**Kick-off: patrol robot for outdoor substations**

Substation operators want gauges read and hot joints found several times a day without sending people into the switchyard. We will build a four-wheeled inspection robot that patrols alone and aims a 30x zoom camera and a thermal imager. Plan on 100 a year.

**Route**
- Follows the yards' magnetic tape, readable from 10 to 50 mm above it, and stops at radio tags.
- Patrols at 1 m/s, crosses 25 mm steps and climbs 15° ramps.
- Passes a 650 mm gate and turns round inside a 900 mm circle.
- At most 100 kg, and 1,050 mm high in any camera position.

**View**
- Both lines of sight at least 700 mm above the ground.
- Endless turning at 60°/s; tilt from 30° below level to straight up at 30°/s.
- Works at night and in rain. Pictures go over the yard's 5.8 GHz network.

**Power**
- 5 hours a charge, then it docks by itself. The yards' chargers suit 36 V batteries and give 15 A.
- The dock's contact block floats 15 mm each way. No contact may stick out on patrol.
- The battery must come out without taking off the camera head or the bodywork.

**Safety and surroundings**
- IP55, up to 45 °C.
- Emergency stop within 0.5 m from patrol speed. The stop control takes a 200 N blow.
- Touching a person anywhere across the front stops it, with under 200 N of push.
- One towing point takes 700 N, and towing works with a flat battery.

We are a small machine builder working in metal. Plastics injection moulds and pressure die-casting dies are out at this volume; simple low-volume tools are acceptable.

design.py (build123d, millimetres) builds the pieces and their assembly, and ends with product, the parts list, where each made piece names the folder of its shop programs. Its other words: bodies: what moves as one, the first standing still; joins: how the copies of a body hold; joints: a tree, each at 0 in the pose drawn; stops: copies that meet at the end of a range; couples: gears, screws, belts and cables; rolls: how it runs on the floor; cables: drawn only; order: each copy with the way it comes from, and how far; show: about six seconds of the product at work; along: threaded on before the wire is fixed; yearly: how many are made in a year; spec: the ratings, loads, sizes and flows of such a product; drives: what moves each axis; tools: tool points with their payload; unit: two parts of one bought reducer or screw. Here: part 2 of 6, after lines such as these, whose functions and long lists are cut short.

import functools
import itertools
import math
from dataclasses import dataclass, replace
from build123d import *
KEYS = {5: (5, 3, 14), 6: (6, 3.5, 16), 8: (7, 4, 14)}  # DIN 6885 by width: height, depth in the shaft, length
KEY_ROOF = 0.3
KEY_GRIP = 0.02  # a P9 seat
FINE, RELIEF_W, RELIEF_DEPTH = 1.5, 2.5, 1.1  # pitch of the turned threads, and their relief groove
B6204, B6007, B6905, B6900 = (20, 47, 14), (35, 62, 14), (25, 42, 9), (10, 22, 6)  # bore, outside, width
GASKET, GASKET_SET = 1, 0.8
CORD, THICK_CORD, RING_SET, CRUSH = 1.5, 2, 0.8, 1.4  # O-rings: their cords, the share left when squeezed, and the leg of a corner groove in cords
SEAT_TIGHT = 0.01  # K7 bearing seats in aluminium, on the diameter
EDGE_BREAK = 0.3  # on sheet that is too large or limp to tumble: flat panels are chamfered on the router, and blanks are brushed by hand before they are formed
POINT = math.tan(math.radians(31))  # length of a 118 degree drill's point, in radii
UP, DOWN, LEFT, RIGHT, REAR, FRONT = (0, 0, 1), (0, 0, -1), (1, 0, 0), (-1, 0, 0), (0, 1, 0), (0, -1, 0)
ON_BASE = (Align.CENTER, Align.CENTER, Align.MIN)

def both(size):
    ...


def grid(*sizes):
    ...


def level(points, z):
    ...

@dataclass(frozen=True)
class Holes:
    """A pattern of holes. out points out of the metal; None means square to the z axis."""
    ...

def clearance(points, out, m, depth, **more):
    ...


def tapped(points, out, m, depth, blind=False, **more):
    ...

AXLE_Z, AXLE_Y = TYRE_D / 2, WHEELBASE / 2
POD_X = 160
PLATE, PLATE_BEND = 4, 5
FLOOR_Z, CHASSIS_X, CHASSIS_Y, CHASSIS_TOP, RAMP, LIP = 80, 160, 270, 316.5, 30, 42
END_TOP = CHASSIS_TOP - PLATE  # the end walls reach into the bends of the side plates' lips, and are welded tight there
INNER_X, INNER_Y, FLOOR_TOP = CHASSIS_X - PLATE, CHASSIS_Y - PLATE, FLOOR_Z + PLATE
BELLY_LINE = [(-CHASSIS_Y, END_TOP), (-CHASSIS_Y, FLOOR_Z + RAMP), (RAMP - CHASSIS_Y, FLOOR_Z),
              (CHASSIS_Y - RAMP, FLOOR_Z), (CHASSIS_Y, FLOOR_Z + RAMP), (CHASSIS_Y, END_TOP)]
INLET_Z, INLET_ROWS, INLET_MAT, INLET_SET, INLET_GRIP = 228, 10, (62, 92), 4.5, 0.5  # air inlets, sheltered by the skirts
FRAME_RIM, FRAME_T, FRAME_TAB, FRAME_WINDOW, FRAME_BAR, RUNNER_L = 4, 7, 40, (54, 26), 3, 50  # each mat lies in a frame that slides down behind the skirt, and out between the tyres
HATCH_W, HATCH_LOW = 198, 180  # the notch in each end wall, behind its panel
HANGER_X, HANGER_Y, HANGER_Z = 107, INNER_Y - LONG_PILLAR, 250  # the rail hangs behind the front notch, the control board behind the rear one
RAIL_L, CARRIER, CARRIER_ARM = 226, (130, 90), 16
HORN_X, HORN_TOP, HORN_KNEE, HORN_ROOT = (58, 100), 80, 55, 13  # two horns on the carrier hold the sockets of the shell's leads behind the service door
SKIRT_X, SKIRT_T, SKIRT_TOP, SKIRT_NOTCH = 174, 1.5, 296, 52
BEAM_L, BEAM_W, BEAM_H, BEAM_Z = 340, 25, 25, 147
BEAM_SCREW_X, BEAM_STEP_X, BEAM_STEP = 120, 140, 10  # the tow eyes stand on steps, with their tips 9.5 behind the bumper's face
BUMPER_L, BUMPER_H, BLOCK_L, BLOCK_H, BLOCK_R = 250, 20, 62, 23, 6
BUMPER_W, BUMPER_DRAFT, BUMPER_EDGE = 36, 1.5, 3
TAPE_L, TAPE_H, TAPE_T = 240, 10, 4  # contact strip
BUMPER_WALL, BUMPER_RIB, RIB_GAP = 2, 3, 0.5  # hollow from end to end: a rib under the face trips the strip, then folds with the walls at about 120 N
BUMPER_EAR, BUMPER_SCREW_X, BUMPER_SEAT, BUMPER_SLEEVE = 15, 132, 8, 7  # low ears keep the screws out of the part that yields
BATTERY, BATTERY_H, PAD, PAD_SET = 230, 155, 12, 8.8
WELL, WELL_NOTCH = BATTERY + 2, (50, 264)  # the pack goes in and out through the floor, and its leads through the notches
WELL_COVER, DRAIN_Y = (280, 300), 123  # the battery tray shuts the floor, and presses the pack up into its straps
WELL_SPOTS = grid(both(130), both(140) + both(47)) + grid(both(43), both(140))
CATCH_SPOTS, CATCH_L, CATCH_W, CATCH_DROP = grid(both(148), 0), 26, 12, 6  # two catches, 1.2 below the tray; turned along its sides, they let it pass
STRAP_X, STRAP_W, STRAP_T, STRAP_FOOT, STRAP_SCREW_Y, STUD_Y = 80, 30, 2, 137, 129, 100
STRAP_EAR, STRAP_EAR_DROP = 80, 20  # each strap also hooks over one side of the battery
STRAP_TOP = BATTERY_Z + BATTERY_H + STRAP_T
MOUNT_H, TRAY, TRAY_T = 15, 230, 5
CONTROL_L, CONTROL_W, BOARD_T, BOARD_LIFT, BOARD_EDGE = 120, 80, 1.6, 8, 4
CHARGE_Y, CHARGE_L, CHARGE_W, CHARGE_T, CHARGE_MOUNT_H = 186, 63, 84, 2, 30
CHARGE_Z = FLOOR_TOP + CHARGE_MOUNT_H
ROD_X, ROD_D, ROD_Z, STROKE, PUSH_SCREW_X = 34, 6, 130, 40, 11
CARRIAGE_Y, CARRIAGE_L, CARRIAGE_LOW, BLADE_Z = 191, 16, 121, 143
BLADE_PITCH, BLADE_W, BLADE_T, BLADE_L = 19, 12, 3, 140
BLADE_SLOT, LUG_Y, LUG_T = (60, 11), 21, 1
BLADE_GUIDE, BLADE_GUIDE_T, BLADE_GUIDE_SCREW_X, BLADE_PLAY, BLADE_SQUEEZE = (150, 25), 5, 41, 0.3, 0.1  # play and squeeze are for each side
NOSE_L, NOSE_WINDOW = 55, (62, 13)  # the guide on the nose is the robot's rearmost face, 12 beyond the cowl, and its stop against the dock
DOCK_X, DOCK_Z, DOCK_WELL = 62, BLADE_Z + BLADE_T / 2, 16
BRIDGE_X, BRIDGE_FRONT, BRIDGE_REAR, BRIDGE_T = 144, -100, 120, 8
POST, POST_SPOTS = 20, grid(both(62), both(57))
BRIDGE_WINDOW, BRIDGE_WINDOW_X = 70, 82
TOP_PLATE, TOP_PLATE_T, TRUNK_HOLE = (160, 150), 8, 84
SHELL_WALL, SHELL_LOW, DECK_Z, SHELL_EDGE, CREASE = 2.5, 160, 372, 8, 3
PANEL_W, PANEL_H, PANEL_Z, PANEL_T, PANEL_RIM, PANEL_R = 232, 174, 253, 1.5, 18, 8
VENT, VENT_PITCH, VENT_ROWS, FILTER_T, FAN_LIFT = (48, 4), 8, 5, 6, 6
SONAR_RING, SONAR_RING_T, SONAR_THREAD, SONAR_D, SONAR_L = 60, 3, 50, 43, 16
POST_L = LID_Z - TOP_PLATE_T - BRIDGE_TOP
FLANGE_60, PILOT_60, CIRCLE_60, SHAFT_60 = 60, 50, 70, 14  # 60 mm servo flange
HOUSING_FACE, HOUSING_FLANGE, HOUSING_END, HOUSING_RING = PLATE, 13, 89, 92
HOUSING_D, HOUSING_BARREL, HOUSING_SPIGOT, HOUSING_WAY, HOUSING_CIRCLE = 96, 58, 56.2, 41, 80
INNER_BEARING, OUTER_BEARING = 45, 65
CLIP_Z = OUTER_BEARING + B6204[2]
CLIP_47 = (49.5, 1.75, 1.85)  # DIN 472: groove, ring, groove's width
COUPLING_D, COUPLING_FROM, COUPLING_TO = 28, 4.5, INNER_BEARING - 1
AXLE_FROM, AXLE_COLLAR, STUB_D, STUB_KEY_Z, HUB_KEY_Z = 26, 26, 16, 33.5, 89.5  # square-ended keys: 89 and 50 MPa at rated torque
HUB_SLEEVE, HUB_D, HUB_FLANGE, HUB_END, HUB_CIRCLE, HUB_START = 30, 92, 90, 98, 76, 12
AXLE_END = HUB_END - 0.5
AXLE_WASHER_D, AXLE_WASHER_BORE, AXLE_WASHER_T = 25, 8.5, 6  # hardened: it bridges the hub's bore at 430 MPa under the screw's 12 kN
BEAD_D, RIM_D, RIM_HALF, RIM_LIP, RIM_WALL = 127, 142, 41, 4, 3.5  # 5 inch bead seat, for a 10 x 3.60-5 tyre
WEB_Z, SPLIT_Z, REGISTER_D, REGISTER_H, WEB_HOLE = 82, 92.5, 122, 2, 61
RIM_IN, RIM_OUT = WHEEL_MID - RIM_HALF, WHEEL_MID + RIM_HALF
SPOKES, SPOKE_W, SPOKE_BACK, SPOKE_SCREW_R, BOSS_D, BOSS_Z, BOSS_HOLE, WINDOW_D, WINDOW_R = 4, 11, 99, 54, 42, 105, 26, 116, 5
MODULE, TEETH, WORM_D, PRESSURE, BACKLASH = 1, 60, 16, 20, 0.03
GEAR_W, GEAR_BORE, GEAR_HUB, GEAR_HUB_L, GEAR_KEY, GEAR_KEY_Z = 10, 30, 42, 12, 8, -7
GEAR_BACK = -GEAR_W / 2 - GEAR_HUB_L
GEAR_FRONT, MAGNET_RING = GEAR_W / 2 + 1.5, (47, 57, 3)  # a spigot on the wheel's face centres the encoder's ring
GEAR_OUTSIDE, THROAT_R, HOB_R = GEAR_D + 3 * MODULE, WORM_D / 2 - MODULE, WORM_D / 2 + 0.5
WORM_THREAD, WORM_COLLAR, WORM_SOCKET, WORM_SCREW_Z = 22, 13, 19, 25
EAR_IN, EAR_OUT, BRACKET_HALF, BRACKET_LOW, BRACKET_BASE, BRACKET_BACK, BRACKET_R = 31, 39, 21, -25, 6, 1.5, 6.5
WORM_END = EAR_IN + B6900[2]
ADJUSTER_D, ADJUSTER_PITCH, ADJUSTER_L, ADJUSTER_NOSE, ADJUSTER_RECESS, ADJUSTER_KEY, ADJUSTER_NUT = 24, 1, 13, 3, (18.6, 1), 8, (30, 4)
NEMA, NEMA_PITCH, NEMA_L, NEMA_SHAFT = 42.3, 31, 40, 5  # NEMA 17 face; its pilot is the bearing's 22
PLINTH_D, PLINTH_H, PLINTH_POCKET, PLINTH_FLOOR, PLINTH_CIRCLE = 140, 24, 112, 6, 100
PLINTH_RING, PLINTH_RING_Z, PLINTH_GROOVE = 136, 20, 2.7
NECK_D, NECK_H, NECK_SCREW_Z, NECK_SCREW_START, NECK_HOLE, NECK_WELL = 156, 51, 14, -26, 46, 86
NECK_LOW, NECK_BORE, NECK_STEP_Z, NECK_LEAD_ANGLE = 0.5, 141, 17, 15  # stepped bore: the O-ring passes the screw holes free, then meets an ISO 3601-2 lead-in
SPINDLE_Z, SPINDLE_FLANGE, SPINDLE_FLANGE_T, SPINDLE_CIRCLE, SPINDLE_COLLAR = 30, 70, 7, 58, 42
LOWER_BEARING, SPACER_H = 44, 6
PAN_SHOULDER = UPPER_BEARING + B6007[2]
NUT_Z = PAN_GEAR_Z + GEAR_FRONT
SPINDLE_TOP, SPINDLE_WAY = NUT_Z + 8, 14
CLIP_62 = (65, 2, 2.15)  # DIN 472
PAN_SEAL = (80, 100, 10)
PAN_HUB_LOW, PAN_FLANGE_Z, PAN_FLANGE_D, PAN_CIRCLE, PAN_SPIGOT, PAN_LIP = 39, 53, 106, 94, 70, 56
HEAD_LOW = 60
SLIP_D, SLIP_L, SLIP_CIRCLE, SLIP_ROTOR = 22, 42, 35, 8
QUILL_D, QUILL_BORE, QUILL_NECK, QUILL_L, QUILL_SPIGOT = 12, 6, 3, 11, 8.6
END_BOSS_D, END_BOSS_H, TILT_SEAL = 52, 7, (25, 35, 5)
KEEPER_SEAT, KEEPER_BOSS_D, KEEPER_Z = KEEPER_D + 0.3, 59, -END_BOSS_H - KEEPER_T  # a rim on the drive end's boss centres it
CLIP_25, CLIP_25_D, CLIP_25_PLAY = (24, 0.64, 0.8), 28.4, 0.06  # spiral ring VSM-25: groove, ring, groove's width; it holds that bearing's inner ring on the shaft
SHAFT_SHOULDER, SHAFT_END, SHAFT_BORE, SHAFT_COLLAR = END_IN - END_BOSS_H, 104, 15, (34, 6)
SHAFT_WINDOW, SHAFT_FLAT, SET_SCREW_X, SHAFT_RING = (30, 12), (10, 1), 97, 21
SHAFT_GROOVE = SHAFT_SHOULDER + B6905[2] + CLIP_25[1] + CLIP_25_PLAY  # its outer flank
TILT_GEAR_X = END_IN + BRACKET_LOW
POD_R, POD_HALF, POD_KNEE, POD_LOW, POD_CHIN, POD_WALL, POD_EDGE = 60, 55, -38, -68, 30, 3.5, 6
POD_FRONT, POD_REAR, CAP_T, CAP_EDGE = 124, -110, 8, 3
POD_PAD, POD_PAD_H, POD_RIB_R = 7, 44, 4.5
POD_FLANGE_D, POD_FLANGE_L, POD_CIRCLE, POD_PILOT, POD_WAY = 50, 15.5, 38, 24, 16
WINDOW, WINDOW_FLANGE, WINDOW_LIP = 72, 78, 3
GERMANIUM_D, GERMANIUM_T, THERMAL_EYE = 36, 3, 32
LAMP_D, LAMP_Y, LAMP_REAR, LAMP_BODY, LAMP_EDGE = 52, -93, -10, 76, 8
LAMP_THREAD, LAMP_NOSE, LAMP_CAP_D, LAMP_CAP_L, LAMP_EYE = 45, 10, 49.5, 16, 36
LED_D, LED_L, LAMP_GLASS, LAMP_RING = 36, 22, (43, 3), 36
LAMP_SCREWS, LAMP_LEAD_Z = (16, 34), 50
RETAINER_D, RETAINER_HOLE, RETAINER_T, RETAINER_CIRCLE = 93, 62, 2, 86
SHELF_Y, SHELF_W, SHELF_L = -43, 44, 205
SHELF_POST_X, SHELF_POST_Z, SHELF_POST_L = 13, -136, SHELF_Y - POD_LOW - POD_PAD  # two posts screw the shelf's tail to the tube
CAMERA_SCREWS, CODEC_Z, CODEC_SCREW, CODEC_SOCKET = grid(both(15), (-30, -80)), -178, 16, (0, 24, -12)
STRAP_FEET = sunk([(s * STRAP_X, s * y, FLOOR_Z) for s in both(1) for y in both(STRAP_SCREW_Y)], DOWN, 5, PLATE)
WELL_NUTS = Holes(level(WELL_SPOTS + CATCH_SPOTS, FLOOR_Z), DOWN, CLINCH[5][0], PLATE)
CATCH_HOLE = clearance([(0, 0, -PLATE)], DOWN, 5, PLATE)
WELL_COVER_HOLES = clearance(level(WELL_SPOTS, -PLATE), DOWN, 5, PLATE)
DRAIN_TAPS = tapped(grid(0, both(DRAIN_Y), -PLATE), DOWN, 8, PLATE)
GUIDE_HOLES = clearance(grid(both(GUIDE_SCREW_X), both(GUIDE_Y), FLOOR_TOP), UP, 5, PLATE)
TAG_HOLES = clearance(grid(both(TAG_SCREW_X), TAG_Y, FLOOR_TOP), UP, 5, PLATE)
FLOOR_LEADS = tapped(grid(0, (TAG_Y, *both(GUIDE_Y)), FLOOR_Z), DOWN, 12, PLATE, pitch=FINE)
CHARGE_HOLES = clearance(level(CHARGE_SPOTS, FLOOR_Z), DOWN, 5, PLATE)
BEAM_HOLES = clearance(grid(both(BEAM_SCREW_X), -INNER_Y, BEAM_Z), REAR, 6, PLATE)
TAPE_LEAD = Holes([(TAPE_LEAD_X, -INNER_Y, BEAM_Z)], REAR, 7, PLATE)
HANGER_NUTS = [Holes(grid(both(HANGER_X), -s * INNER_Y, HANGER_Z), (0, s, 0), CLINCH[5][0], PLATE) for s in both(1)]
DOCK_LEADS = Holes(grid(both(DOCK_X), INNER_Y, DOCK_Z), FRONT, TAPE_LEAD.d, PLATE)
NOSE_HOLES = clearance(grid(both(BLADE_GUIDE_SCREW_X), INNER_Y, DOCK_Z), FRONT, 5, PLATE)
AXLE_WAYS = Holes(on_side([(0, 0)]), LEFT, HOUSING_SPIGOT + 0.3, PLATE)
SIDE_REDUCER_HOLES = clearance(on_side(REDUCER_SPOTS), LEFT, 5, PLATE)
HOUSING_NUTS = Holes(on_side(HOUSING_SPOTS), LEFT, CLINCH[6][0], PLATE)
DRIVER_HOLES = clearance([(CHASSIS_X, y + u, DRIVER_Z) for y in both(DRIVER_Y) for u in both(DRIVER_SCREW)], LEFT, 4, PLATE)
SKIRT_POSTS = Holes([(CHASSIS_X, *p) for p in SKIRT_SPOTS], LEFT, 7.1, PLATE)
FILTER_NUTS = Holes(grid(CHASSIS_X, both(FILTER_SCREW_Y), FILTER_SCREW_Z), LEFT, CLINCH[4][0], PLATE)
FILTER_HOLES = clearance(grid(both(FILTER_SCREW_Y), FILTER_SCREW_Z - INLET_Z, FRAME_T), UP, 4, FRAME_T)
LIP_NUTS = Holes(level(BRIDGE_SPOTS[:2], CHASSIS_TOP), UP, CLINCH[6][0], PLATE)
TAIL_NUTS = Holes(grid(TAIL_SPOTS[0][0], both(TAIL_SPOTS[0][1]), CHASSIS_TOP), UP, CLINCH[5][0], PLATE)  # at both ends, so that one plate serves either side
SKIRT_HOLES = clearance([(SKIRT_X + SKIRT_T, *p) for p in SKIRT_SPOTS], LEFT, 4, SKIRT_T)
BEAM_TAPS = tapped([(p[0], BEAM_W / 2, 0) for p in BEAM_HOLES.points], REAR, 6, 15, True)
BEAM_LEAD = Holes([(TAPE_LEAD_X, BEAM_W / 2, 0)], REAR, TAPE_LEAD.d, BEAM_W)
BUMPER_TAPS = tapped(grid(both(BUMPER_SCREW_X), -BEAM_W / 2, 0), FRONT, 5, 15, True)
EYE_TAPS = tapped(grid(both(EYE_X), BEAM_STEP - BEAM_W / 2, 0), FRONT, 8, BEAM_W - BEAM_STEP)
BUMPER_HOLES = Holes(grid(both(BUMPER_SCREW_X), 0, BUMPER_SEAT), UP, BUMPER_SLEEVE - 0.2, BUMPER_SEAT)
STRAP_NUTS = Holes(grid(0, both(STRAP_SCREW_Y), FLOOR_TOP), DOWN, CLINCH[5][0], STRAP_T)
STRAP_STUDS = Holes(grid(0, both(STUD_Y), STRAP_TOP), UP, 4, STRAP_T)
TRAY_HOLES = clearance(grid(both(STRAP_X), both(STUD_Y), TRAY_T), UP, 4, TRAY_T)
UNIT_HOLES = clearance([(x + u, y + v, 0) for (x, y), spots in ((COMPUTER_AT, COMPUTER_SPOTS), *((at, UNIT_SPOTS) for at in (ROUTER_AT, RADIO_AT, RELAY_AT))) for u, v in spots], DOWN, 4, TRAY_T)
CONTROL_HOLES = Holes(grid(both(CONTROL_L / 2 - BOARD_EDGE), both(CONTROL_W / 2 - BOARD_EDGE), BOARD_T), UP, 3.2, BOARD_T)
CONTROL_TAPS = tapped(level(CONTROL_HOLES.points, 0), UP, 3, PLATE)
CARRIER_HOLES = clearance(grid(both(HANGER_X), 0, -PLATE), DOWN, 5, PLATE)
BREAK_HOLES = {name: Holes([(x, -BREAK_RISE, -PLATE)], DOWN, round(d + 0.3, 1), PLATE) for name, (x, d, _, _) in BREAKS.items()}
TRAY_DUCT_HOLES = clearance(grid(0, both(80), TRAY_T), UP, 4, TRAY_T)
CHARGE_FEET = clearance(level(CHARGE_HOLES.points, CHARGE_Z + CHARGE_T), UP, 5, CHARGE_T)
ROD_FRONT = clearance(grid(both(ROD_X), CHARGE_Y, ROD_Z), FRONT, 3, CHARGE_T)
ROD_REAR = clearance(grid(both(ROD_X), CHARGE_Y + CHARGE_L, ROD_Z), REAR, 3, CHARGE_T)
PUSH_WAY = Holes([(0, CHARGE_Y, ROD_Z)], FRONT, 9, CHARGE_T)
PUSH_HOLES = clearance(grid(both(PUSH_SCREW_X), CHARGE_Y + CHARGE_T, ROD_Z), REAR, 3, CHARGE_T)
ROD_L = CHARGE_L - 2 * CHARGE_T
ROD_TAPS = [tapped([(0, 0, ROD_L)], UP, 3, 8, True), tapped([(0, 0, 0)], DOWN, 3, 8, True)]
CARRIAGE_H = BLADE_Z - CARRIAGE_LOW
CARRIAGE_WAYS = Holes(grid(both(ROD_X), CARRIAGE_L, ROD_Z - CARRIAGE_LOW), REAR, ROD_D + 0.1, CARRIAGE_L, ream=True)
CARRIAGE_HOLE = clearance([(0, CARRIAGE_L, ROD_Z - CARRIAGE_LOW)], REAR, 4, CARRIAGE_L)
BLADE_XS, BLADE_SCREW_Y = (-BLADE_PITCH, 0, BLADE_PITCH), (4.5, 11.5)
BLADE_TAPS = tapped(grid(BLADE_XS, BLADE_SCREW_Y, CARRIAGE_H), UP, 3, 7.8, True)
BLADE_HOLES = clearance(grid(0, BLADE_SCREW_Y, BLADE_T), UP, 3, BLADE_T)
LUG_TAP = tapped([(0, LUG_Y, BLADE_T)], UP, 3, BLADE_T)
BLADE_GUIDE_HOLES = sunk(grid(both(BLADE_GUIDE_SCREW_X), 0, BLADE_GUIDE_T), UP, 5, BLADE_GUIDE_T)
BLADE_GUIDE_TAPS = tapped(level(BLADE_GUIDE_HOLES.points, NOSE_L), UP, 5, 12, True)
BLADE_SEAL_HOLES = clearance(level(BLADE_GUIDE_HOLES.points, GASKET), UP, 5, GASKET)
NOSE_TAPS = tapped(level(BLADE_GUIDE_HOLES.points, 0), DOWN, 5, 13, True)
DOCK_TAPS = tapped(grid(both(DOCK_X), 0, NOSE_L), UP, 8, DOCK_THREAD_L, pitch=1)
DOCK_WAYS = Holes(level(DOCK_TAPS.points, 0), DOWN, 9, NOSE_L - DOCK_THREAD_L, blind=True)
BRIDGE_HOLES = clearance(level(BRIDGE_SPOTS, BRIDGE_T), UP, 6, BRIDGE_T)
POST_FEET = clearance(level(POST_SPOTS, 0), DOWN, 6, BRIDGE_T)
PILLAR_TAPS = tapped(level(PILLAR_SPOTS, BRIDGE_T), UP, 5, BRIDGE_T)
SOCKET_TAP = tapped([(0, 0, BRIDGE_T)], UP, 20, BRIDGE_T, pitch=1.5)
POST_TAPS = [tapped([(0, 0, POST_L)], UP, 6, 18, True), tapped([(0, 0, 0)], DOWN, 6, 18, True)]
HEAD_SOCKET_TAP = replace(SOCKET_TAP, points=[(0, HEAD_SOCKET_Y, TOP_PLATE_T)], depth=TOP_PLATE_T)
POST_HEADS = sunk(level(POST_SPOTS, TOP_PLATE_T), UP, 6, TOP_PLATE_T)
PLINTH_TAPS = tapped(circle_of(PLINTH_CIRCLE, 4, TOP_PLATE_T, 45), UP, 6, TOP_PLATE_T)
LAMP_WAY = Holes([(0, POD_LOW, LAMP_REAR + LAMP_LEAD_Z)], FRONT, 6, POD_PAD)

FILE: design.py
CODEC_HOLES = clearance(grid(both(CODEC_SCREW), SHELF_Y - RETAINER_T, CODEC_Z), FRONT, 3, RETAINER_T)
CODEC_TAPS = tapped(grid(both(CODEC_SCREW), 0, 0), FRONT, 3, 6)
SHELF_POSTS = Holes(grid(both(SHELF_POST_X), SHELF_Y, SHELF_POST_Z), REAR, SKIRT_POSTS.d, RETAINER_T)
LAMP_FLAT = POD_LOW - LAMP_Y
LAMP_HOLES = clearance(grid(0, -LAMP_D / 2, LAMP_SCREWS), FRONT, 4, LAMP_D / 2 + LAMP_FLAT, counterbore=(8, 27))
LAMP_LEAD = Holes([(0, LAMP_FLAT, LAMP_LEAD_Z)], REAR, LAMP_WAY.d, LAMP_FLAT + 4, blind=True)

# ---------------------------------------------------------------- turned sections: (radius, z), and a corner's chamfer as a third number, or its radius if negative


def groove(radius, to, z0, z1):
    return [(radius, z0), (to, z0), (to, z1), (radius, z1)]


AXLE_BORE, PAN_BORE, TILT_BORE = (bearing[1] - SEAT_TIGHT for bearing in (B6204, B6007, B6905))
AXLE_HOUSING = [(PILOT_60 / 2, 0.5, 0.5), (HOUSING_SPIGOT / 2, 0.5, 0.5), (HOUSING_SPIGOT / 2, HOUSING_FACE), (HOUSING_RING / 2, HOUSING_FACE),
                (HOUSING_RING / 2, HOUSING_FACE + RING_SET * THICK_CORD), (HOUSING_D / 2, HOUSING_FACE + RING_SET * THICK_CORD, 0.3),
                (HOUSING_D / 2, HOUSING_FLANGE, 0.5), (HOUSING_BARREL / 2, HOUSING_FLANGE, -1), (HOUSING_BARREL / 2, HOUSING_END, 1), (AXLE_BORE / 2, HOUSING_END, 0.8),
                *groove(AXLE_BORE / 2, CLIP_47[0] / 2, CLIP_Z + CLIP_47[2], CLIP_Z), (AXLE_BORE / 2, INNER_BEARING), (HOUSING_WAY / 2, INNER_BEARING),
                (HOUSING_WAY / 2, PLATE), (PILOT_60 / 2, PLATE)]
STUB_R, SEAT_R = STUB_D / 2 + 0.015, B6204[0] / 2
AXLE = [(0, AXLE_FROM), (STUB_R, AXLE_FROM, 0.8), (STUB_R, COUPLING_TO), (SEAT_R, COUPLING_TO, 0.6), (SEAT_R, INNER_BEARING + B6204[2]),
        (AXLE_COLLAR / 2, INNER_BEARING + B6204[2], 0.3), (AXLE_COLLAR / 2, OUTER_BEARING, 0.3), (SEAT_R, OUTER_BEARING), (SEAT_R, AXLE_END, 0.8), (0, AXLE_END)]
COUPLING = [(SHAFT_60 / 2, COUPLING_FROM, 0.8), (COUPLING_D / 2, COUPLING_FROM, 0.5), (COUPLING_D / 2, COUPLING_TO, 0.5), (STUB_D / 2, COUPLING_TO, 0.6),
            (STUB_D / 2, AXLE_FROM - 0.5), (SHAFT_60 / 2, AXLE_FROM - 0.5)]
HUB = [(SEAT_R + 0.01, CLIP_Z, 0.5), (HUB_SLEEVE / 2, CLIP_Z, 1), (HUB_SLEEVE / 2, HUB_FLANGE, -1), (HUB_D / 2 - 0.03, HUB_FLANGE, 0.4), (HUB_D / 2 - 0.03, HUB_END, 0.5), (SEAT_R + 0.01, HUB_END, 0.5)]
AXLE_WASHER = [(AXLE_WASHER_BORE / 2, 0), (AXLE_WASHER_D / 2, 0, 0.3), (AXLE_WASHER_D / 2, AXLE_WASHER_T, 1), (AXLE_WASHER_BORE / 2, AXLE_WASHER_T, 0.4)]
INNER_RIM = [(BEAD_D / 2 - RIM_WALL, RIM_IN, 1), (RIM_D / 2, RIM_IN, -1.5), (RIM_D / 2, RIM_IN + RIM_LIP, -1.5), (BEAD_D / 2, RIM_IN + RIM_LIP, -1), (BEAD_D / 2, SPLIT_Z - REGISTER_H),
             (REGISTER_D / 2 - 0.04, SPLIT_Z - REGISTER_H), (REGISTER_D / 2 - 0.04, SPLIT_Z, 0.6), (HUB_D / 2, SPLIT_Z, 0.4), (HUB_D / 2, HUB_FLANGE),
             (WEB_HOLE / 2, HUB_FLANGE), (WEB_HOLE / 2, WEB_Z, 0.5), (BEAD_D / 2 - RIM_WALL, WEB_Z, -1)]
OUTER_RIM = [(BOSS_HOLE / 2, SPOKE_BACK), (HUB_D / 2 + 1.5, SPOKE_BACK, -0.8), (HUB_D / 2 + 1.5, SPLIT_Z), (REGISTER_D / 2, SPLIT_Z), (REGISTER_D / 2, SPLIT_Z - REGISTER_H + 0.2, 0.4),
             (BEAD_D / 2, SPLIT_Z - REGISTER_H + 0.2, 0.6), (BEAD_D / 2, RIM_OUT - RIM_LIP, -1), (RIM_D / 2, RIM_OUT - RIM_LIP, -1.5), (RIM_D / 2, RIM_OUT, -2), (WINDOW_D / 2 + 2.5, RIM_OUT),
             (WINDOW_D / 2 + 0.5, RIM_OUT - 2), (BOSS_D / 2, BOSS_Z), (BOSS_HOLE / 2, BOSS_Z, 1)]
SONAR_BEZEL = [(SONAR_D / 2 + 0.05, SONAR_RING_T - 1.5 - SONAR_L, 0.4), (SONAR_THREAD / 2, SONAR_RING_T - 1.5 - SONAR_L, 1), *groove(SONAR_THREAD / 2, SONAR_THREAD / 2 - RELIEF_DEPTH, -RELIEF_W, 0)[:3], (SONAR_RING / 2, 0),
               (SONAR_RING / 2, SONAR_RING_T, -2), (SONAR_D / 2 - 1, SONAR_RING_T, 0.8), (SONAR_D / 2 - 1, SONAR_RING_T - 1.5), (SONAR_D / 2 + 0.05, SONAR_RING_T - 1.5)]
GUIDE_ROD = [(0, 0), (ROD_D / 2, 0, 0.3), (ROD_D / 2, ROD_L, 0.3), (0, ROD_L)]
PLINTH_FOOT_R, PLINTH_ROOT_R = PLINTH_D / 2 - PLINTH_GROOVE, PLINTH_D / 2 - RING_SET * THICK_CORD
NECK_STEP = (NECK_BORE - PLINTH_D) / 2
PLINTH = [(TRUNK_HOLE / 2, 0, 0.5), (PLINTH_FOOT_R, 0), (PLINTH_FOOT_R, RING_SET * THICK_CORD), (NECK_BORE / 2 - 0.05, RING_SET * THICK_CORD),
          (NECK_BORE / 2 - 0.05, NECK_STEP_Z), (PLINTH_D / 2 - 0.05, NECK_STEP_Z + NECK_STEP),
          *groove(PLINTH_D / 2 - 0.05, PLINTH_ROOT_R, PLINTH_RING_Z - PLINTH_GROOVE / 2, PLINTH_RING_Z + PLINTH_GROOVE / 2),
          (PLINTH_D / 2 - 0.05, PLINTH_H, 1), (PLINTH_POCKET / 2, PLINTH_H, 0.5), (PLINTH_POCKET / 2, PLINTH_FLOOR, -1), (TRUNK_HOLE / 2, PLINTH_FLOOR, 0.5)]
NECK_LEAD = NECK_STEP / math.tan(math.radians(NECK_LEAD_ANGLE))
NECK = [(PLINTH_D / 2, NECK_STEP_Z + NECK_LEAD, -1), (NECK_BORE / 2, NECK_STEP_Z, -1), (NECK_BORE / 2, NECK_LOW, 0.8), (NECK_D / 2, NECK_LOW, 0.5),
        (NECK_D / 2, NECK_H, -2), (PAN_SEAL[1] / 2, NECK_H, 0.8), (PAN_SEAL[1] / 2, NECK_H - PAN_SEAL[2]), (NECK_WELL / 2, NECK_H - PAN_SEAL[2]),
        (NECK_WELL / 2, SPINDLE_Z + 2), (SPINDLE_FLANGE / 2, SPINDLE_Z + 2, 0.5), (SPINDLE_FLANGE / 2, SPINDLE_Z), (NECK_HOLE / 2, SPINDLE_Z), (NECK_HOLE / 2, PLINTH_H, 0.5), (PLINTH_D / 2, PLINTH_H)]
SPINDLE_THREAD_END = NUT_Z - 1
SPINDLE = [(SLIP_D / 2 + 0.2, SPINDLE_Z, 0.5), (SPINDLE_FLANGE / 2 - 0.03, SPINDLE_Z, 0.6), (SPINDLE_FLANGE / 2 - 0.03, SPINDLE_Z + SPINDLE_FLANGE_T, 0.5), (SPINDLE_COLLAR / 2, SPINDLE_Z + SPINDLE_FLANGE_T, -1),
           (SPINDLE_COLLAR / 2, LOWER_BEARING, 0.3), (B6007[0] / 2, LOWER_BEARING), (B6007[0] / 2, PAN_SHOULDER - 0.5, 0.6), (GEAR_BORE / 2 - 0.01, PAN_SHOULDER - 0.5),
           *groove(GEAR_BORE / 2 - 0.01, GEAR_BORE / 2 - RELIEF_DEPTH, SPINDLE_THREAD_END - RELIEF_W, SPINDLE_THREAD_END), (GEAR_BORE / 2 - 0.01, SPINDLE_TOP, 1), (SPINDLE_WAY / 2, SPINDLE_TOP, 0.5),
           (SPINDLE_WAY / 2, SPINDLE_Z + SLIP_L + 1), (SLIP_D / 2 + 0.2, SPINDLE_Z + SLIP_L + 1)]
PAN_HUB = [(PAN_BORE / 2, PAN_HUB_LOW, 0.6), (PAN_SEAL[0] / 2, PAN_HUB_LOW, 1), (PAN_SEAL[0] / 2, PAN_FLANGE_Z, -1), (PAN_FLANGE_D / 2, PAN_FLANGE_Z, 0.3), (PAN_FLANGE_D / 2, HEAD_LOW, 0.3),
           (PAN_SPIGOT / 2 - 0.03, HEAD_LOW), (PAN_SPIGOT / 2 - 0.03, PAN_SHOULDER + 3, 1), (PAN_LIP / 2, PAN_SHOULDER + 3, 0.5), (PAN_LIP / 2, PAN_SHOULDER), (PAN_BORE / 2, PAN_SHOULDER),
           *groove(PAN_BORE / 2, CLIP_62[0] / 2, LOWER_BEARING, LOWER_BEARING - CLIP_62[2])]
SPACER = [(PAN_LIP / 2, 0, 0.3), (B6007[1] / 2 - 0.05, 0, 0.3), (B6007[1] / 2 - 0.05, SPACER_H, 0.3), (PAN_LIP / 2, SPACER_H, 0.3)]
INNER_SPACER = [(B6007[0] / 2 + 0.05, 0, 0.3), (SPINDLE_COLLAR / 2, 0, 0.3), (SPINDLE_COLLAR / 2, SPACER_H, 0.3), (B6007[0] / 2 + 0.05, SPACER_H, 0.3)]
QUILL = [(QUILL_BORE / 2, -QUILL_L, 0.3), (QUILL_SPIGOT / 2, -QUILL_L, 0.5), (QUILL_SPIGOT / 2, -QUILL_NECK), (QUILL_D / 2 + 0.05, -QUILL_NECK, 0.4), (QUILL_D / 2 + 0.05, 0),
         (QUILL_D / 2 + 2, 0), (QUILL_D / 2 + 2, 2, 0.5), (QUILL_BORE / 2, 2, 0.8)]
GEAR_BLANK = [(GEAR_BORE / 2, GEAR_BACK, 0.5), (GEAR_HUB / 2, GEAR_BACK, 0.5), (GEAR_HUB / 2, -GEAR_W / 2, -1), (GEAR_OUTSIDE / 2, -GEAR_W / 2), (GEAR_OUTSIDE / 2, GEAR_W / 2),
              (MAGNET_RING[0] / 2 - 0.02, GEAR_W / 2), (MAGNET_RING[0] / 2 - 0.02, GEAR_FRONT, 0.3), (GEAR_BORE / 2, GEAR_FRONT, 0.5)]
WORM_BLANK = [(0, -WORM_END), (B6900[0] / 2, -WORM_END, 0.5), (B6900[0] / 2, -EAR_IN), (WORM_COLLAR / 2, -EAR_IN, 0.3), (WORM_COLLAR / 2, -WORM_THREAD / 2 - 2.5), (WORM_D / 2 + MODULE, -WORM_THREAD / 2),
              (WORM_D / 2 + MODULE, WORM_THREAD / 2), (WORM_COLLAR / 2, WORM_THREAD / 2 + 2.5), (WORM_COLLAR / 2, EAR_IN, 0.3), (B6900[0] / 2, EAR_IN), (B6900[0] / 2, WORM_END, 0.5), (0, WORM_END)]
WORM_ADJUSTER = [(ADJUSTER_KEY / 2, -ADJUSTER_L), (ADJUSTER_D / 2, -ADJUSTER_L, 0.7), (ADJUSTER_D / 2, -ADJUSTER_NOSE, 0.7), (B6900[1] / 2 - 0.1, -ADJUSTER_NOSE), (B6900[1] / 2 - 0.1, 0, 0.3),
                 (ADJUSTER_RECESS[0] / 2, 0), (ADJUSTER_RECESS[0] / 2, -ADJUSTER_RECESS[1]), (ADJUSTER_KEY / 2, -ADJUSTER_RECESS[1])]
WORM_BORE = Holes([(0, 0, WORM_END)], UP, NEMA_SHAFT, WORM_SOCKET, ream=True, blind=True, sink=NEMA_SHAFT + 0.6)
COLLAR_Z = GEAR_FRONT - TILT_GEAR_X
SHAFT_STEP = SHAFT_END - RING_SET * CORD
TILT_SHAFT = [(SHAFT_BORE / 2, -SHAFT_END, 1), (SHAFT_RING / 2, -SHAFT_END), (SHAFT_RING / 2, -SHAFT_STEP), (B6905[0] / 2, -SHAFT_STEP, 0.5),
              *groove(B6905[0] / 2, CLIP_25[0] / 2, -SHAFT_GROOVE, CLIP_25[2] - SHAFT_GROOVE), (B6905[0] / 2, -SHAFT_SHOULDER), (GEAR_BORE / 2 - 0.01, -SHAFT_SHOULDER, 0.5),
              *groove(GEAR_BORE / 2 - 0.01, SHAFT_COLLAR[0] / 2, COLLAR_Z, COLLAR_Z + SHAFT_COLLAR[1]), (GEAR_BORE / 2 - 0.01, SHAFT_SHOULDER, 0.5), (B6905[0] / 2, SHAFT_SHOULDER),
              (B6905[0] / 2, SHAFT_STEP, 0.5), (SHAFT_RING / 2, SHAFT_STEP), (SHAFT_RING / 2, SHAFT_END), (SHAFT_BORE / 2, SHAFT_END, 1)]
KEEPER_RIM = [(KEEPER_SEAT / 2, KEEPER_Z, 0.3), (KEEPER_BOSS_D / 2, KEEPER_Z), (KEEPER_BOSS_D / 2, -END_BOSS_H), (KEEPER_SEAT / 2, -END_BOSS_H)]
POD_FLANGE = [(B6905[0] / 2 + 0.015, -POD_FLANGE_L, 0.6), (POD_FLANGE_D / 2, -POD_FLANGE_L, 0.8), (POD_FLANGE_D / 2, 0, 0.3), (POD_PILOT / 2 - 0.05, 0), (POD_PILOT / 2 - 0.05, POD_PAD - 1, 0.6),
              (POD_WAY / 2, POD_PAD - 1, 1), (POD_WAY / 2, SHAFT_END - POD_X + POD_HALF), (B6905[0] / 2 + 0.015, SHAFT_END - POD_X + POD_HALF)]
WINDOW_SEAT = CAP_T - WINDOW_LIP - RING_SET * CORD
WINDOW_STEP = [(WINDOW_FLANGE / 2 - 0.2, 0, 0.3), (WINDOW_FLANGE / 2 - 0.2, WINDOW_SEAT, 0.3), (WINDOW / 2 - 0.15, WINDOW_SEAT), (WINDOW / 2 - 0.15, CAP_T, 0.3)]
THERMAL_MOUNT = [(GERMANIUM_D / 2 + 0.05, 0, 0.4), *WINDOW_STEP, (THERMAL_EYE / 2, CAP_T, 1), (THERMAL_EYE / 2, CAP_T - 2), (GERMANIUM_D / 2 + 0.05, CAP_T - 2)]
LAMP_END = LAMP_BODY + LAMP_NOSE
LAMP_SEAT = LAMP_END - 1
LAMP_GLASS_Z = LAMP_SEAT + RING_SET * CORD
LAMP_HOUSING = [(0, 0), (LAMP_D / 2, 0, -LAMP_EDGE), (LAMP_D / 2, LAMP_BODY, 0.8), *groove(LAMP_THREAD / 2, LAMP_THREAD / 2 - RELIEF_DEPTH, LAMP_BODY, LAMP_BODY + RELIEF_W)[1:], (LAMP_THREAD / 2, LAMP_END, 1),
                (LAMP_RING / 2 + 2.1, LAMP_END), (LAMP_RING / 2 + 2.1, LAMP_SEAT), (LED_D / 2 + 0.1, LAMP_SEAT), (LED_D / 2 + 0.1, LAMP_END - LED_L), (0, LAMP_END - LED_L)]
LAMP_DUCT = Holes([(0, 0, LAMP_END - LED_L)], UP, 12, LAMP_END - LED_L - LAMP_LEAD_Z + 4, blind=True)
CAP_THREAD_L, CAP_SEAT_D = 7.5, 43.4
CAP_RELIEF_END = LAMP_NOSE + 0.5
CAP_ROOF = LAMP_GLASS_Z + LAMP_GLASS[1] - LAMP_BODY
LAMP_CAP = [(LAMP_THREAD / 2, 0), (LAMP_CAP_D / 2, 0, 0.3), (LAMP_CAP_D / 2, LAMP_CAP_L, -1.5), (LAMP_EYE / 2, LAMP_CAP_L, 0.8), (LAMP_EYE / 2, CAP_ROOF), (CAP_SEAT_D / 2, CAP_ROOF),
            (CAP_SEAT_D / 2, CAP_RELIEF_END), *groove(LAMP_THREAD / 2, LAMP_THREAD / 2 + 0.2, CAP_RELIEF_END, CAP_THREAD_L)[1:]]

# ---------------------------------------------------------------- features that many pieces share


def outline(corners):
    """A face through corners (x, y), each with a chamfer, or a radius if negative, as a third number."""
    with BuildSketch() as sketch:
        with BuildLine():
            Polyline(*[c[:2] for c in corners], close=True)
        make_face()
        for x, y, size in (c for c in corners if len(c) > 2):
            corner = sketch.vertices().sort_by_distance((x, y, 0))[0]
            chamfer(corner, size) if size > 0 else fillet(corner, -size)
    shape = sketch.sketch.face()
    return shape if shape.normal_at().Z > 0 else -shape


def section(corners):
    """A turned section, ready to be revolved about z."""
    return Plane.XZ * outline(corners)


def strip(points, thickness, radius):
    """The section of a bent strip; points run along the outside of its left-hand bends."""
    with BuildSketch() as sketch:
        with BuildLine():
            Polyline(*points)
            offset(amount=thickness, side=Side.LEFT, kind=Kind.INTERSECTION)
        make_face()
        for before, corner, after in zip(points, points[1:], points[2:]):
            left = (Vector(corner) - Vector(before)).cross(Vector(after) - Vector(corner)).Z > 0
            near, far = sketch.vertices().sort_by_distance(corner)[:2]
            fillet(near, radius + thickness * left)
            fillet(sketch.vertices().sort_by_distance(far)[0], radius + thickness * (not left))
    return sketch.sketch.face()


def hole_shape(holes):
    r, (wide, deep) = holes.d / 2, holes.counterbore
    corners = [(wide / 2, 0), (wide / 2, -deep), (r, -deep)] if wide else [(holes.sink / 2, 0), (r, r - holes.sink / 2)] if holes.sink else [(r, 0)]
    corners.append((r, -holes.depth))
    if holes.blind and holes.drill < holes.d:
        corners += [(holes.drill / 2, -holes.depth), (holes.drill / 2, -holes.drilled)]
    with BuildPart() as shape:
        revolve(section([(0, 0), *corners, (0, -holes.drilled - holes.blind * POINT * holes.drill / 2)]))
    return shape.part


def cut_holes(*patterns):
    for holes in patterns:
        shape = hole_shape(holes)
        with Locations(*[Plane(p, z_dir=n) for p, n in holes.mouths]):
            add(shape, mode=Mode.SUBTRACT)


def keyseat(width, runs_out=0):
    """A DIN 6885 seat. runs_out: the end, 1 or -1, at which it is open for a square-ended key."""
    return Pos(2 * runs_out, 0) * slot(KEYS[width][2] + (width + 4) * abs(runs_out), width - KEY_GRIP)


def cut_keyseat(width, shaft, z, runs_out=0):
    """On the shaft's +x side."""
    extrude(Plane((shaft / 2 - KEYS[width][1], 0, z), x_dir=UP, z_dir=LEFT) * keyseat(width, runs_out), shaft / 2, mode=Mode.SUBTRACT)


def keyway_reach(width, bore):
    return bore / 2 + KEYS[width][0] - KEYS[width][1] + KEY_ROOF


def cut_keyway(width, bore):
    Box(keyway_reach(width, bore), width, 400, align=(Align.MIN, Align.CENTER, Align.CENTER), mode=Mode.SUBTRACT)


def slot(length, width):
    with BuildSketch() as sketch:
        SlotOverall(length, width)
    return sketch.sketch


def rounded(length, width, radius):
    with BuildSketch() as sketch:
        RectangleRounded(length, width, radius)
    return sketch.sketch


def block(x0, x1, y0, y1, z0, z1, mode=Mode.ADD):
    with Locations(((x0 + x1) / 2, (y0 + y1) / 2, (z0 + z1) / 2)):
        Box(abs(x1 - x0), abs(y1 - y0), abs(z1 - z0), mode=mode)


def drum(diameter, z0, z1, at=Pos(), mode=Mode.ADD):
    with Locations(at * Pos(0, 0, (z0 + z1) / 2)):
        Cylinder(diameter / 2, abs(z1 - z0), mode=mode)


def turned(corners, *patterns):
    with BuildPart() as piece:
        revolve(section(corners))
        cut_holes(*patterns)
    return piece.part


def deburred(cut, thickness):
    """A sheet piece with the edges of its outline broken on both sides."""
    with BuildPart() as piece:
        add(cut)
        sides = [face for face in piece.faces() if 2 * face.area > thickness * face.outer_wire().length]
        edges = [edge for face in sides for edge in face.outer_wire().edges()]
        chamfer([edge for edge in edges if edges.count(edge) == 1], EDGE_BREAK)
    return piece.part


# ---------------------------------------------------------------- chassis


def battery_well():
    with BuildSketch() as well:
        RectangleRounded(WELL, WELL, 8)
        RectangleRounded(*WELL_NOTCH, 8)
    return well.sketch


def vent_slots(rows, xs=0):
    with BuildSketch() as slots:
        with Locations(grid(xs, 0)), GridLocations(0, VENT_PITCH, 1, rows):
            SlotOverall(*VENT)
    return slots.sketch


def make_belly():
    with BuildPart() as belly:
        extrude(Plane.YZ * strip(BELLY_LINE, PLATE, PLATE_BEND), INNER_X, both=True)
        fillet(belly.edges().filter_by(Axis.Y).group_by(Axis.Z)[-1], PLATE_BEND)
        extrude(Plane((0, INNER_Y, DOCK_Z), x_dir=LEFT, z_dir=REAR) * rounded(*BLADE_SLOT, 3), PLATE, mode=Mode.SUBTRACT)
        extrude(Plane.XZ * Pos(0, END_TOP) * rounded(HATCH_W, 2 * (END_TOP - HATCH_LOW), 10), CHASSIS_Y, both=True, mode=Mode.SUBTRACT)
        extrude(Pos(0, 0, FLOOR_Z) * battery_well(), PLATE, mode=Mode.SUBTRACT)
        cut_holes(STRAP_FEET, WELL_NUTS, GUIDE_HOLES, TAG_HOLES, FLOOR_LEADS, CHARGE_HOLES, BEAM_HOLES, TAPE_LEAD, *HANGER_NUTS, DOCK_LEADS, NOSE_HOLES)
    return belly.part


def side_plate():
    lip = [(CHASSIS_X, FLOOR_Z), (CHASSIS_X, CHASSIS_TOP), (CHASSIS_X - LIP, CHASSIS_TOP)]
    shape = [(-CHASSIS_Y, CHASSIS_TOP), *[(*p, -PLATE - PLATE_BEND) for p in BELLY_LINE[1:-1]], (CHASSIS_Y, CHASSIS_TOP)]
    with BuildPart() as plate:
        extrude(Plane.XZ * strip(lip, PLATE, PLATE_BEND), CHASSIS_Y, both=True)
        extrude(Plane.YZ * outline(shape), CHASSIS_X, mode=Mode.INTERSECT)
        extrude(Plane.YZ.offset(INNER_X) * Pos(0, INLET_Z) * vent_slots(INLET_ROWS), PLATE, mode=Mode.SUBTRACT)
        cut_holes(AXLE_WAYS, SIDE_REDUCER_HOLES, HOUSING_NUTS, DRIVER_HOLES, SKIRT_POSTS, FILTER_NUTS, LIP_NUTS, TAIL_NUTS)
    return plate.part


def make_side_plate():
    return deburred(side_plate(), PLATE)


def make_inlet_filter():
    with BuildPart() as mat:
        extrude(rounded(*INLET_MAT, 6), FILTER_T)
    return mat.part

def make_filter_frame():
    """Two runners ride on the skirt and hold its upper end against the side plate."""
    half, top, reach = INLET_MAT[0] / 2 + FRAME_RIM, INLET_MAT[1] / 2 + FRAME_RIM, SKIRT_X - CHASSIS_X - 0.3
    runner = outline([(top - RUNNER_L, FRAME_T), (top - 5, FRAME_T), (top - 20, reach), (top - RUNNER_L + 10, reach)])
    with BuildPart() as holder:
        extrude(Pos(0, -FRAME_TAB / 2) * rounded(2 * half, 2 * top + FRAME_TAB, 5), FRAME_T)
        for x in (-half, half - FRAME_RIM):
            extrude(Plane.YZ.offset(x) * runner, FRAME_RIM)
        extrude(rounded(*(size - 2 * INLET_GRIP for size in INLET_MAT), 6), INLET_SET, mode=Mode.SUBTRACT)
        with BuildSketch(), GridLocations(0, FRAME_WINDOW[1] + FRAME_BAR, 1, 3):
            RectangleRounded(*FRAME_WINDOW, 3)
        extrude(amount=FRAME_T, mode=Mode.SUBTRACT)
        cut_holes(FILTER_HOLES)
    return holder.part


def make_side_skirt():
    with BuildPart() as skirt:
        with BuildSketch(Plane.YZ.offset(SKIRT_X)):
            with Locations((0, (SHELL_LOW + SKIRT_TOP) / 2)):
                RectangleRounded(2 * CHASSIS_Y, SKIRT_TOP - SHELL_LOW, 5)
            with Locations(grid(both(AXLE_Y), AXLE_Z)):
                Circle(SKIRT_NOTCH, mode=Mode.SUBTRACT)
        extrude(amount=SKIRT_T)
        cut_holes(SKIRT_HOLES)
    return skirt.part


def make_bumper_beam():
    with BuildPart() as beam:
        Box(BEAM_L, BEAM_W, BEAM_H)
        for s in both(1):
            block(s * BEAM_STEP_X, s * BEAM_L / 2, -BEAM_W / 2, BEAM_STEP - BEAM_W / 2, -BEAM_H / 2, BEAM_H / 2, Mode.SUBTRACT)
        cut_holes(BEAM_TAPS, BEAM_LEAD, BUMPER_TAPS, EYE_TAPS)
    return beam.part


def bumper_form(inset):
    """The bar and its two end blocks, inset inside their outer surface."""
    lobes = []
    for x, length, height in ((0, BUMPER_L - BLOCK_L, BUMPER_H), *grid(both((BUMPER_L - BLOCK_L) / 2), BLOCK_L, BLOCK_H)):
        with BuildPart() as lobe:
            extrude(Pos(x, 0) * rounded(length - 2 * inset, height - 2 * inset, BLOCK_R - inset), BUMPER_W - inset, taper=BUMPER_DRAFT)
            fillet(lobe.edges().group_by(Axis.Z)[-1], BUMPER_EDGE - inset)
        lobes.append(lobe.part)
    with BuildPart() as form:
        add(lobes)
    return form.part


def bumper_solid():
    with BuildPart() as bumper:
        add(bumper_form(0))
        extrude(slot(2 * BUMPER_SCREW_X + BUMPER_EAR, BUMPER_EAR), BUMPER_SEAT)
    return bumper.part


def make_bumper():
    with BuildPart() as room:
        add(bumper_form(BUMPER_WALL))
        extrude(Pos(0, 0, TAPE_T + RIB_GAP) * rounded(TAPE_L - 12, BUMPER_RIB, 1), BUMPER_W, mode=Mode.SUBTRACT)
    with BuildPart() as bumper:
        add(bumper_solid())
        add(room.part, mode=Mode.SUBTRACT)
        cut_holes(BUMPER_HOLES)
    return bumper.part


def make_battery_tray():
    with BuildPart() as tray:
        extrude(rounded(*WELL_COVER, 10), -PLATE)
        cut_holes(WELL_COVER_HOLES, DRAIN_TAPS)
    return tray.part


def make_tray_catch():
    """Holds the battery tray while its screws are out."""
    with BuildPart() as catch:
        extrude(Pos((CATCH_W - CATCH_L) / 2, 0) * slot(CATCH_L, CATCH_W), -PLATE)
        cut_holes(CATCH_HOLE)
    return catch.part


def make_tray_gasket():
    with BuildPart() as gasket:
        extrude(rounded(*WELL_COVER, 10), GASKET)
        extrude(battery_well(), GASKET, mode=Mode.SUBTRACT)
        cut_holes(clearance(level(WELL_SPOTS, GASKET), UP, 5, GASKET))
    return gasket.part


def make_battery_pad():
    with BuildPart() as pad:
        with BuildSketch():
            RectangleRounded(BATTERY - 6, BATTERY - 6, 10)
            with GridLocations(BATTERY / 2 - 12, BATTERY / 2 - 12, 2, 2):
                RectangleRounded(BATTERY / 3, BATTERY / 3, 10, mode=Mode.SUBTRACT)
        extrude(amount=PAD)
    return pad.part


def make_battery_strap():
    leg, foot = BATTERY / 2 + STRAP_T + 0.5, FLOOR_TOP + STRAP_T
    line = [(STRAP_FOOT, foot), (leg, foot), (leg, STRAP_TOP), (-leg, STRAP_TOP), (-leg, foot), (-STRAP_FOOT, foot)]
    with BuildPart() as strap:
        extrude(Plane.YZ * strip(line, STRAP_T, STRAP_T), STRAP_W / 2, both=True)
        ear = [(leg - STRAP_X, STRAP_TOP - STRAP_EAR_DROP), (leg - STRAP_X, STRAP_TOP), (0, STRAP_TOP)]
        extrude(Plane.XZ * strip(ear, STRAP_T, STRAP_T), STRAP_EAR / 2, both=True)
        cut_holes(STRAP_NUTS, STRAP_STUDS)
    return strap.part


def make_equipment_plate():
    with BuildPart() as plate:
        extrude(rounded(TRAY, TRAY, 8), TRAY_T)
        cut_holes(TRAY_HOLES, UNIT_HOLES, TRAY_DUCT_HOLES)
    return plate.part


def make_board_carrier():
    with BuildPart() as carrier:
        with BuildSketch() as shape:
            Rectangle(*CARRIER)
            SlotCenterToCenter(2 * HANGER_X, CARRIER_ARM)
            for s in both(1):
                near, far = (s * x for x in HORN_X)
                add(outline([(near, -HORN_ROOT), (near, -HORN_TOP), (far, -HORN_TOP), (far, -HORN_KNEE)]))
            fillet([v for v in shape.vertices() if abs(v.X) < HANGER_X - 1], 5)
        extrude(amount=-PLATE)
        cut_holes(CARRIER_HOLES, CONTROL_TAPS, *BREAK_HOLES.values())
    return carrier.part


def make_control_board():
    with BuildPart() as board:
        Box(CONTROL_L, CONTROL_W, BOARD_T, align=ON_BASE)
        cut_holes(CONTROL_HOLES)
    return board.part


def make_charge_frame():
    rear, top = CHARGE_Y + CHARGE_L, BLADE_Z - 2
    with BuildPart() as cradle:
        extrude(Plane.YZ * strip([(CHARGE_Y, top), (CHARGE_Y, CHARGE_Z), (rear, CHARGE_Z), (rear, top)], CHARGE_T, CHARGE_T), CHARGE_W / 2, both=True)
        extrude(Pos(0, rear, CHARGE_Z) * rounded(2 * ROD_X - 16, 24, 3), top - CHARGE_Z, mode=Mode.SUBTRACT)
        cut_holes(CHARGE_FEET, ROD_FRONT, ROD_REAR, PUSH_WAY, PUSH_HOLES)
    return cradle.part


def make_guide_rod():
    return turned(GUIDE_ROD, *ROD_TAPS)


def make_charge_carriage():
    with BuildPart() as carriage:
        extrude(Pos(0, CARRIAGE_L / 2) * rounded(CHARGE_W, CARRIAGE_L, 2), CARRIAGE_H)
        cut_holes(CARRIAGE_WAYS, CARRIAGE_HOLE, BLADE_TAPS)
    return carriage.part


def make_charge_blade():
    half = BLADE_W / 2
    with BuildPart() as blade:
        extrude(outline([(-half, -1, -2), (half, -1, -2), (half, BLADE_L, -4), (-half, BLADE_L, -4)]), BLADE_T)
        cut_holes(BLADE_HOLES, LUG_TAP)
    return blade.part


def make_dock_nose():
    """Brings the blades and the dock sensors out from under the shell, and carries a push of the dock to the chassis."""
    with BuildPart() as nose:
        Box(*BLADE_GUIDE, NOSE_L, align=ON_BASE)
        extrude(slot(*NOSE_WINDOW), NOSE_L, mode=Mode.SUBTRACT)
        cut_holes(NOSE_TAPS, BLADE_GUIDE_TAPS, DOCK_TAPS, DOCK_WAYS)
    return nose.part


def make_nose_gasket():
    with BuildPart() as gasket:
        extrude(rounded(*BLADE_GUIDE, 2), GASKET)
        extrude(slot(*NOSE_WINDOW), GASKET, mode=Mode.SUBTRACT)
        cut_holes(BLADE_SEAL_HOLES, DOCK_WAYS)
    return gasket.part


def blade_plate(thickness, play, holes):
    with BuildPart() as plate:
        with BuildSketch():
            RectangleRounded(*BLADE_GUIDE, 2)
            with Locations(grid(BLADE_XS, 0)):
                Rectangle(BLADE_W + 2 * play, BLADE_T + 2 * play, mode=Mode.SUBTRACT)
            with Locations(grid(both(DOCK_X), 0)):
                Circle(DOCK_WELL / 2, mode=Mode.SUBTRACT)
        extrude(amount=thickness)
        cut_holes(holes)
    return plate.part


def make_blade_seal():
    return blade_plate(GASKET, -BLADE_SQUEEZE, BLADE_SEAL_HOLES)


def make_blade_guide():
    """Keeps the blades off the metal nose, clamps their seal, and meets the dock."""
    return blade_plate(BLADE_GUIDE_T, BLADE_PLAY, BLADE_GUIDE_HOLES)


def make_bridge():
    with BuildPart() as bridge:
        with BuildSketch():
            with Locations((0, (BRIDGE_FRONT + BRIDGE_REAR) / 2)):
                RectangleRounded(2 * BRIDGE_X, BRIDGE_REAR - BRIDGE_FRONT, 8)
            with Locations(grid(both(BRIDGE_WINDOW_X), 0)):
                RectangleRounded(BRIDGE_WINDOW, BRIDGE_WINDOW, 12, mode=Mode.SUBTRACT)
        extrude(amount=BRIDGE_T)
        cut_holes(BRIDGE_HOLES, POST_FEET, PILLAR_TAPS, SOCKET_TAP)
    return bridge.part


def make_mast_post():
    with BuildPart() as post:
        Box(POST, POST, POST_L, align=ON_BASE)
        cut_holes(*POST_TAPS)
    return post.part


def make_top_plate():
    with BuildPart() as plate:
        extrude(rounded(*TOP_PLATE, 8), TOP_PLATE_T)
        cut_holes(POST_HEADS, PLINTH_TAPS, HEAD_SOCKET_TAP)
    return plate.part


# ---------------------------------------------------------------- shell, bar and pedestal


def facet(a, b, c, inset):
    """The plane through three points of the skin, moved in by inset; it faces outward."""
    normal = (Vector(b) - Vector(a)).cross(Vector(c) - Vector(a)).normalized()
    if normal.dot(Vector(a) - Vector(0, 0, PANEL_Z)) < 0:
        normal = -normal
    return Plane(Vector(a) - normal * inset, z_dir=normal)
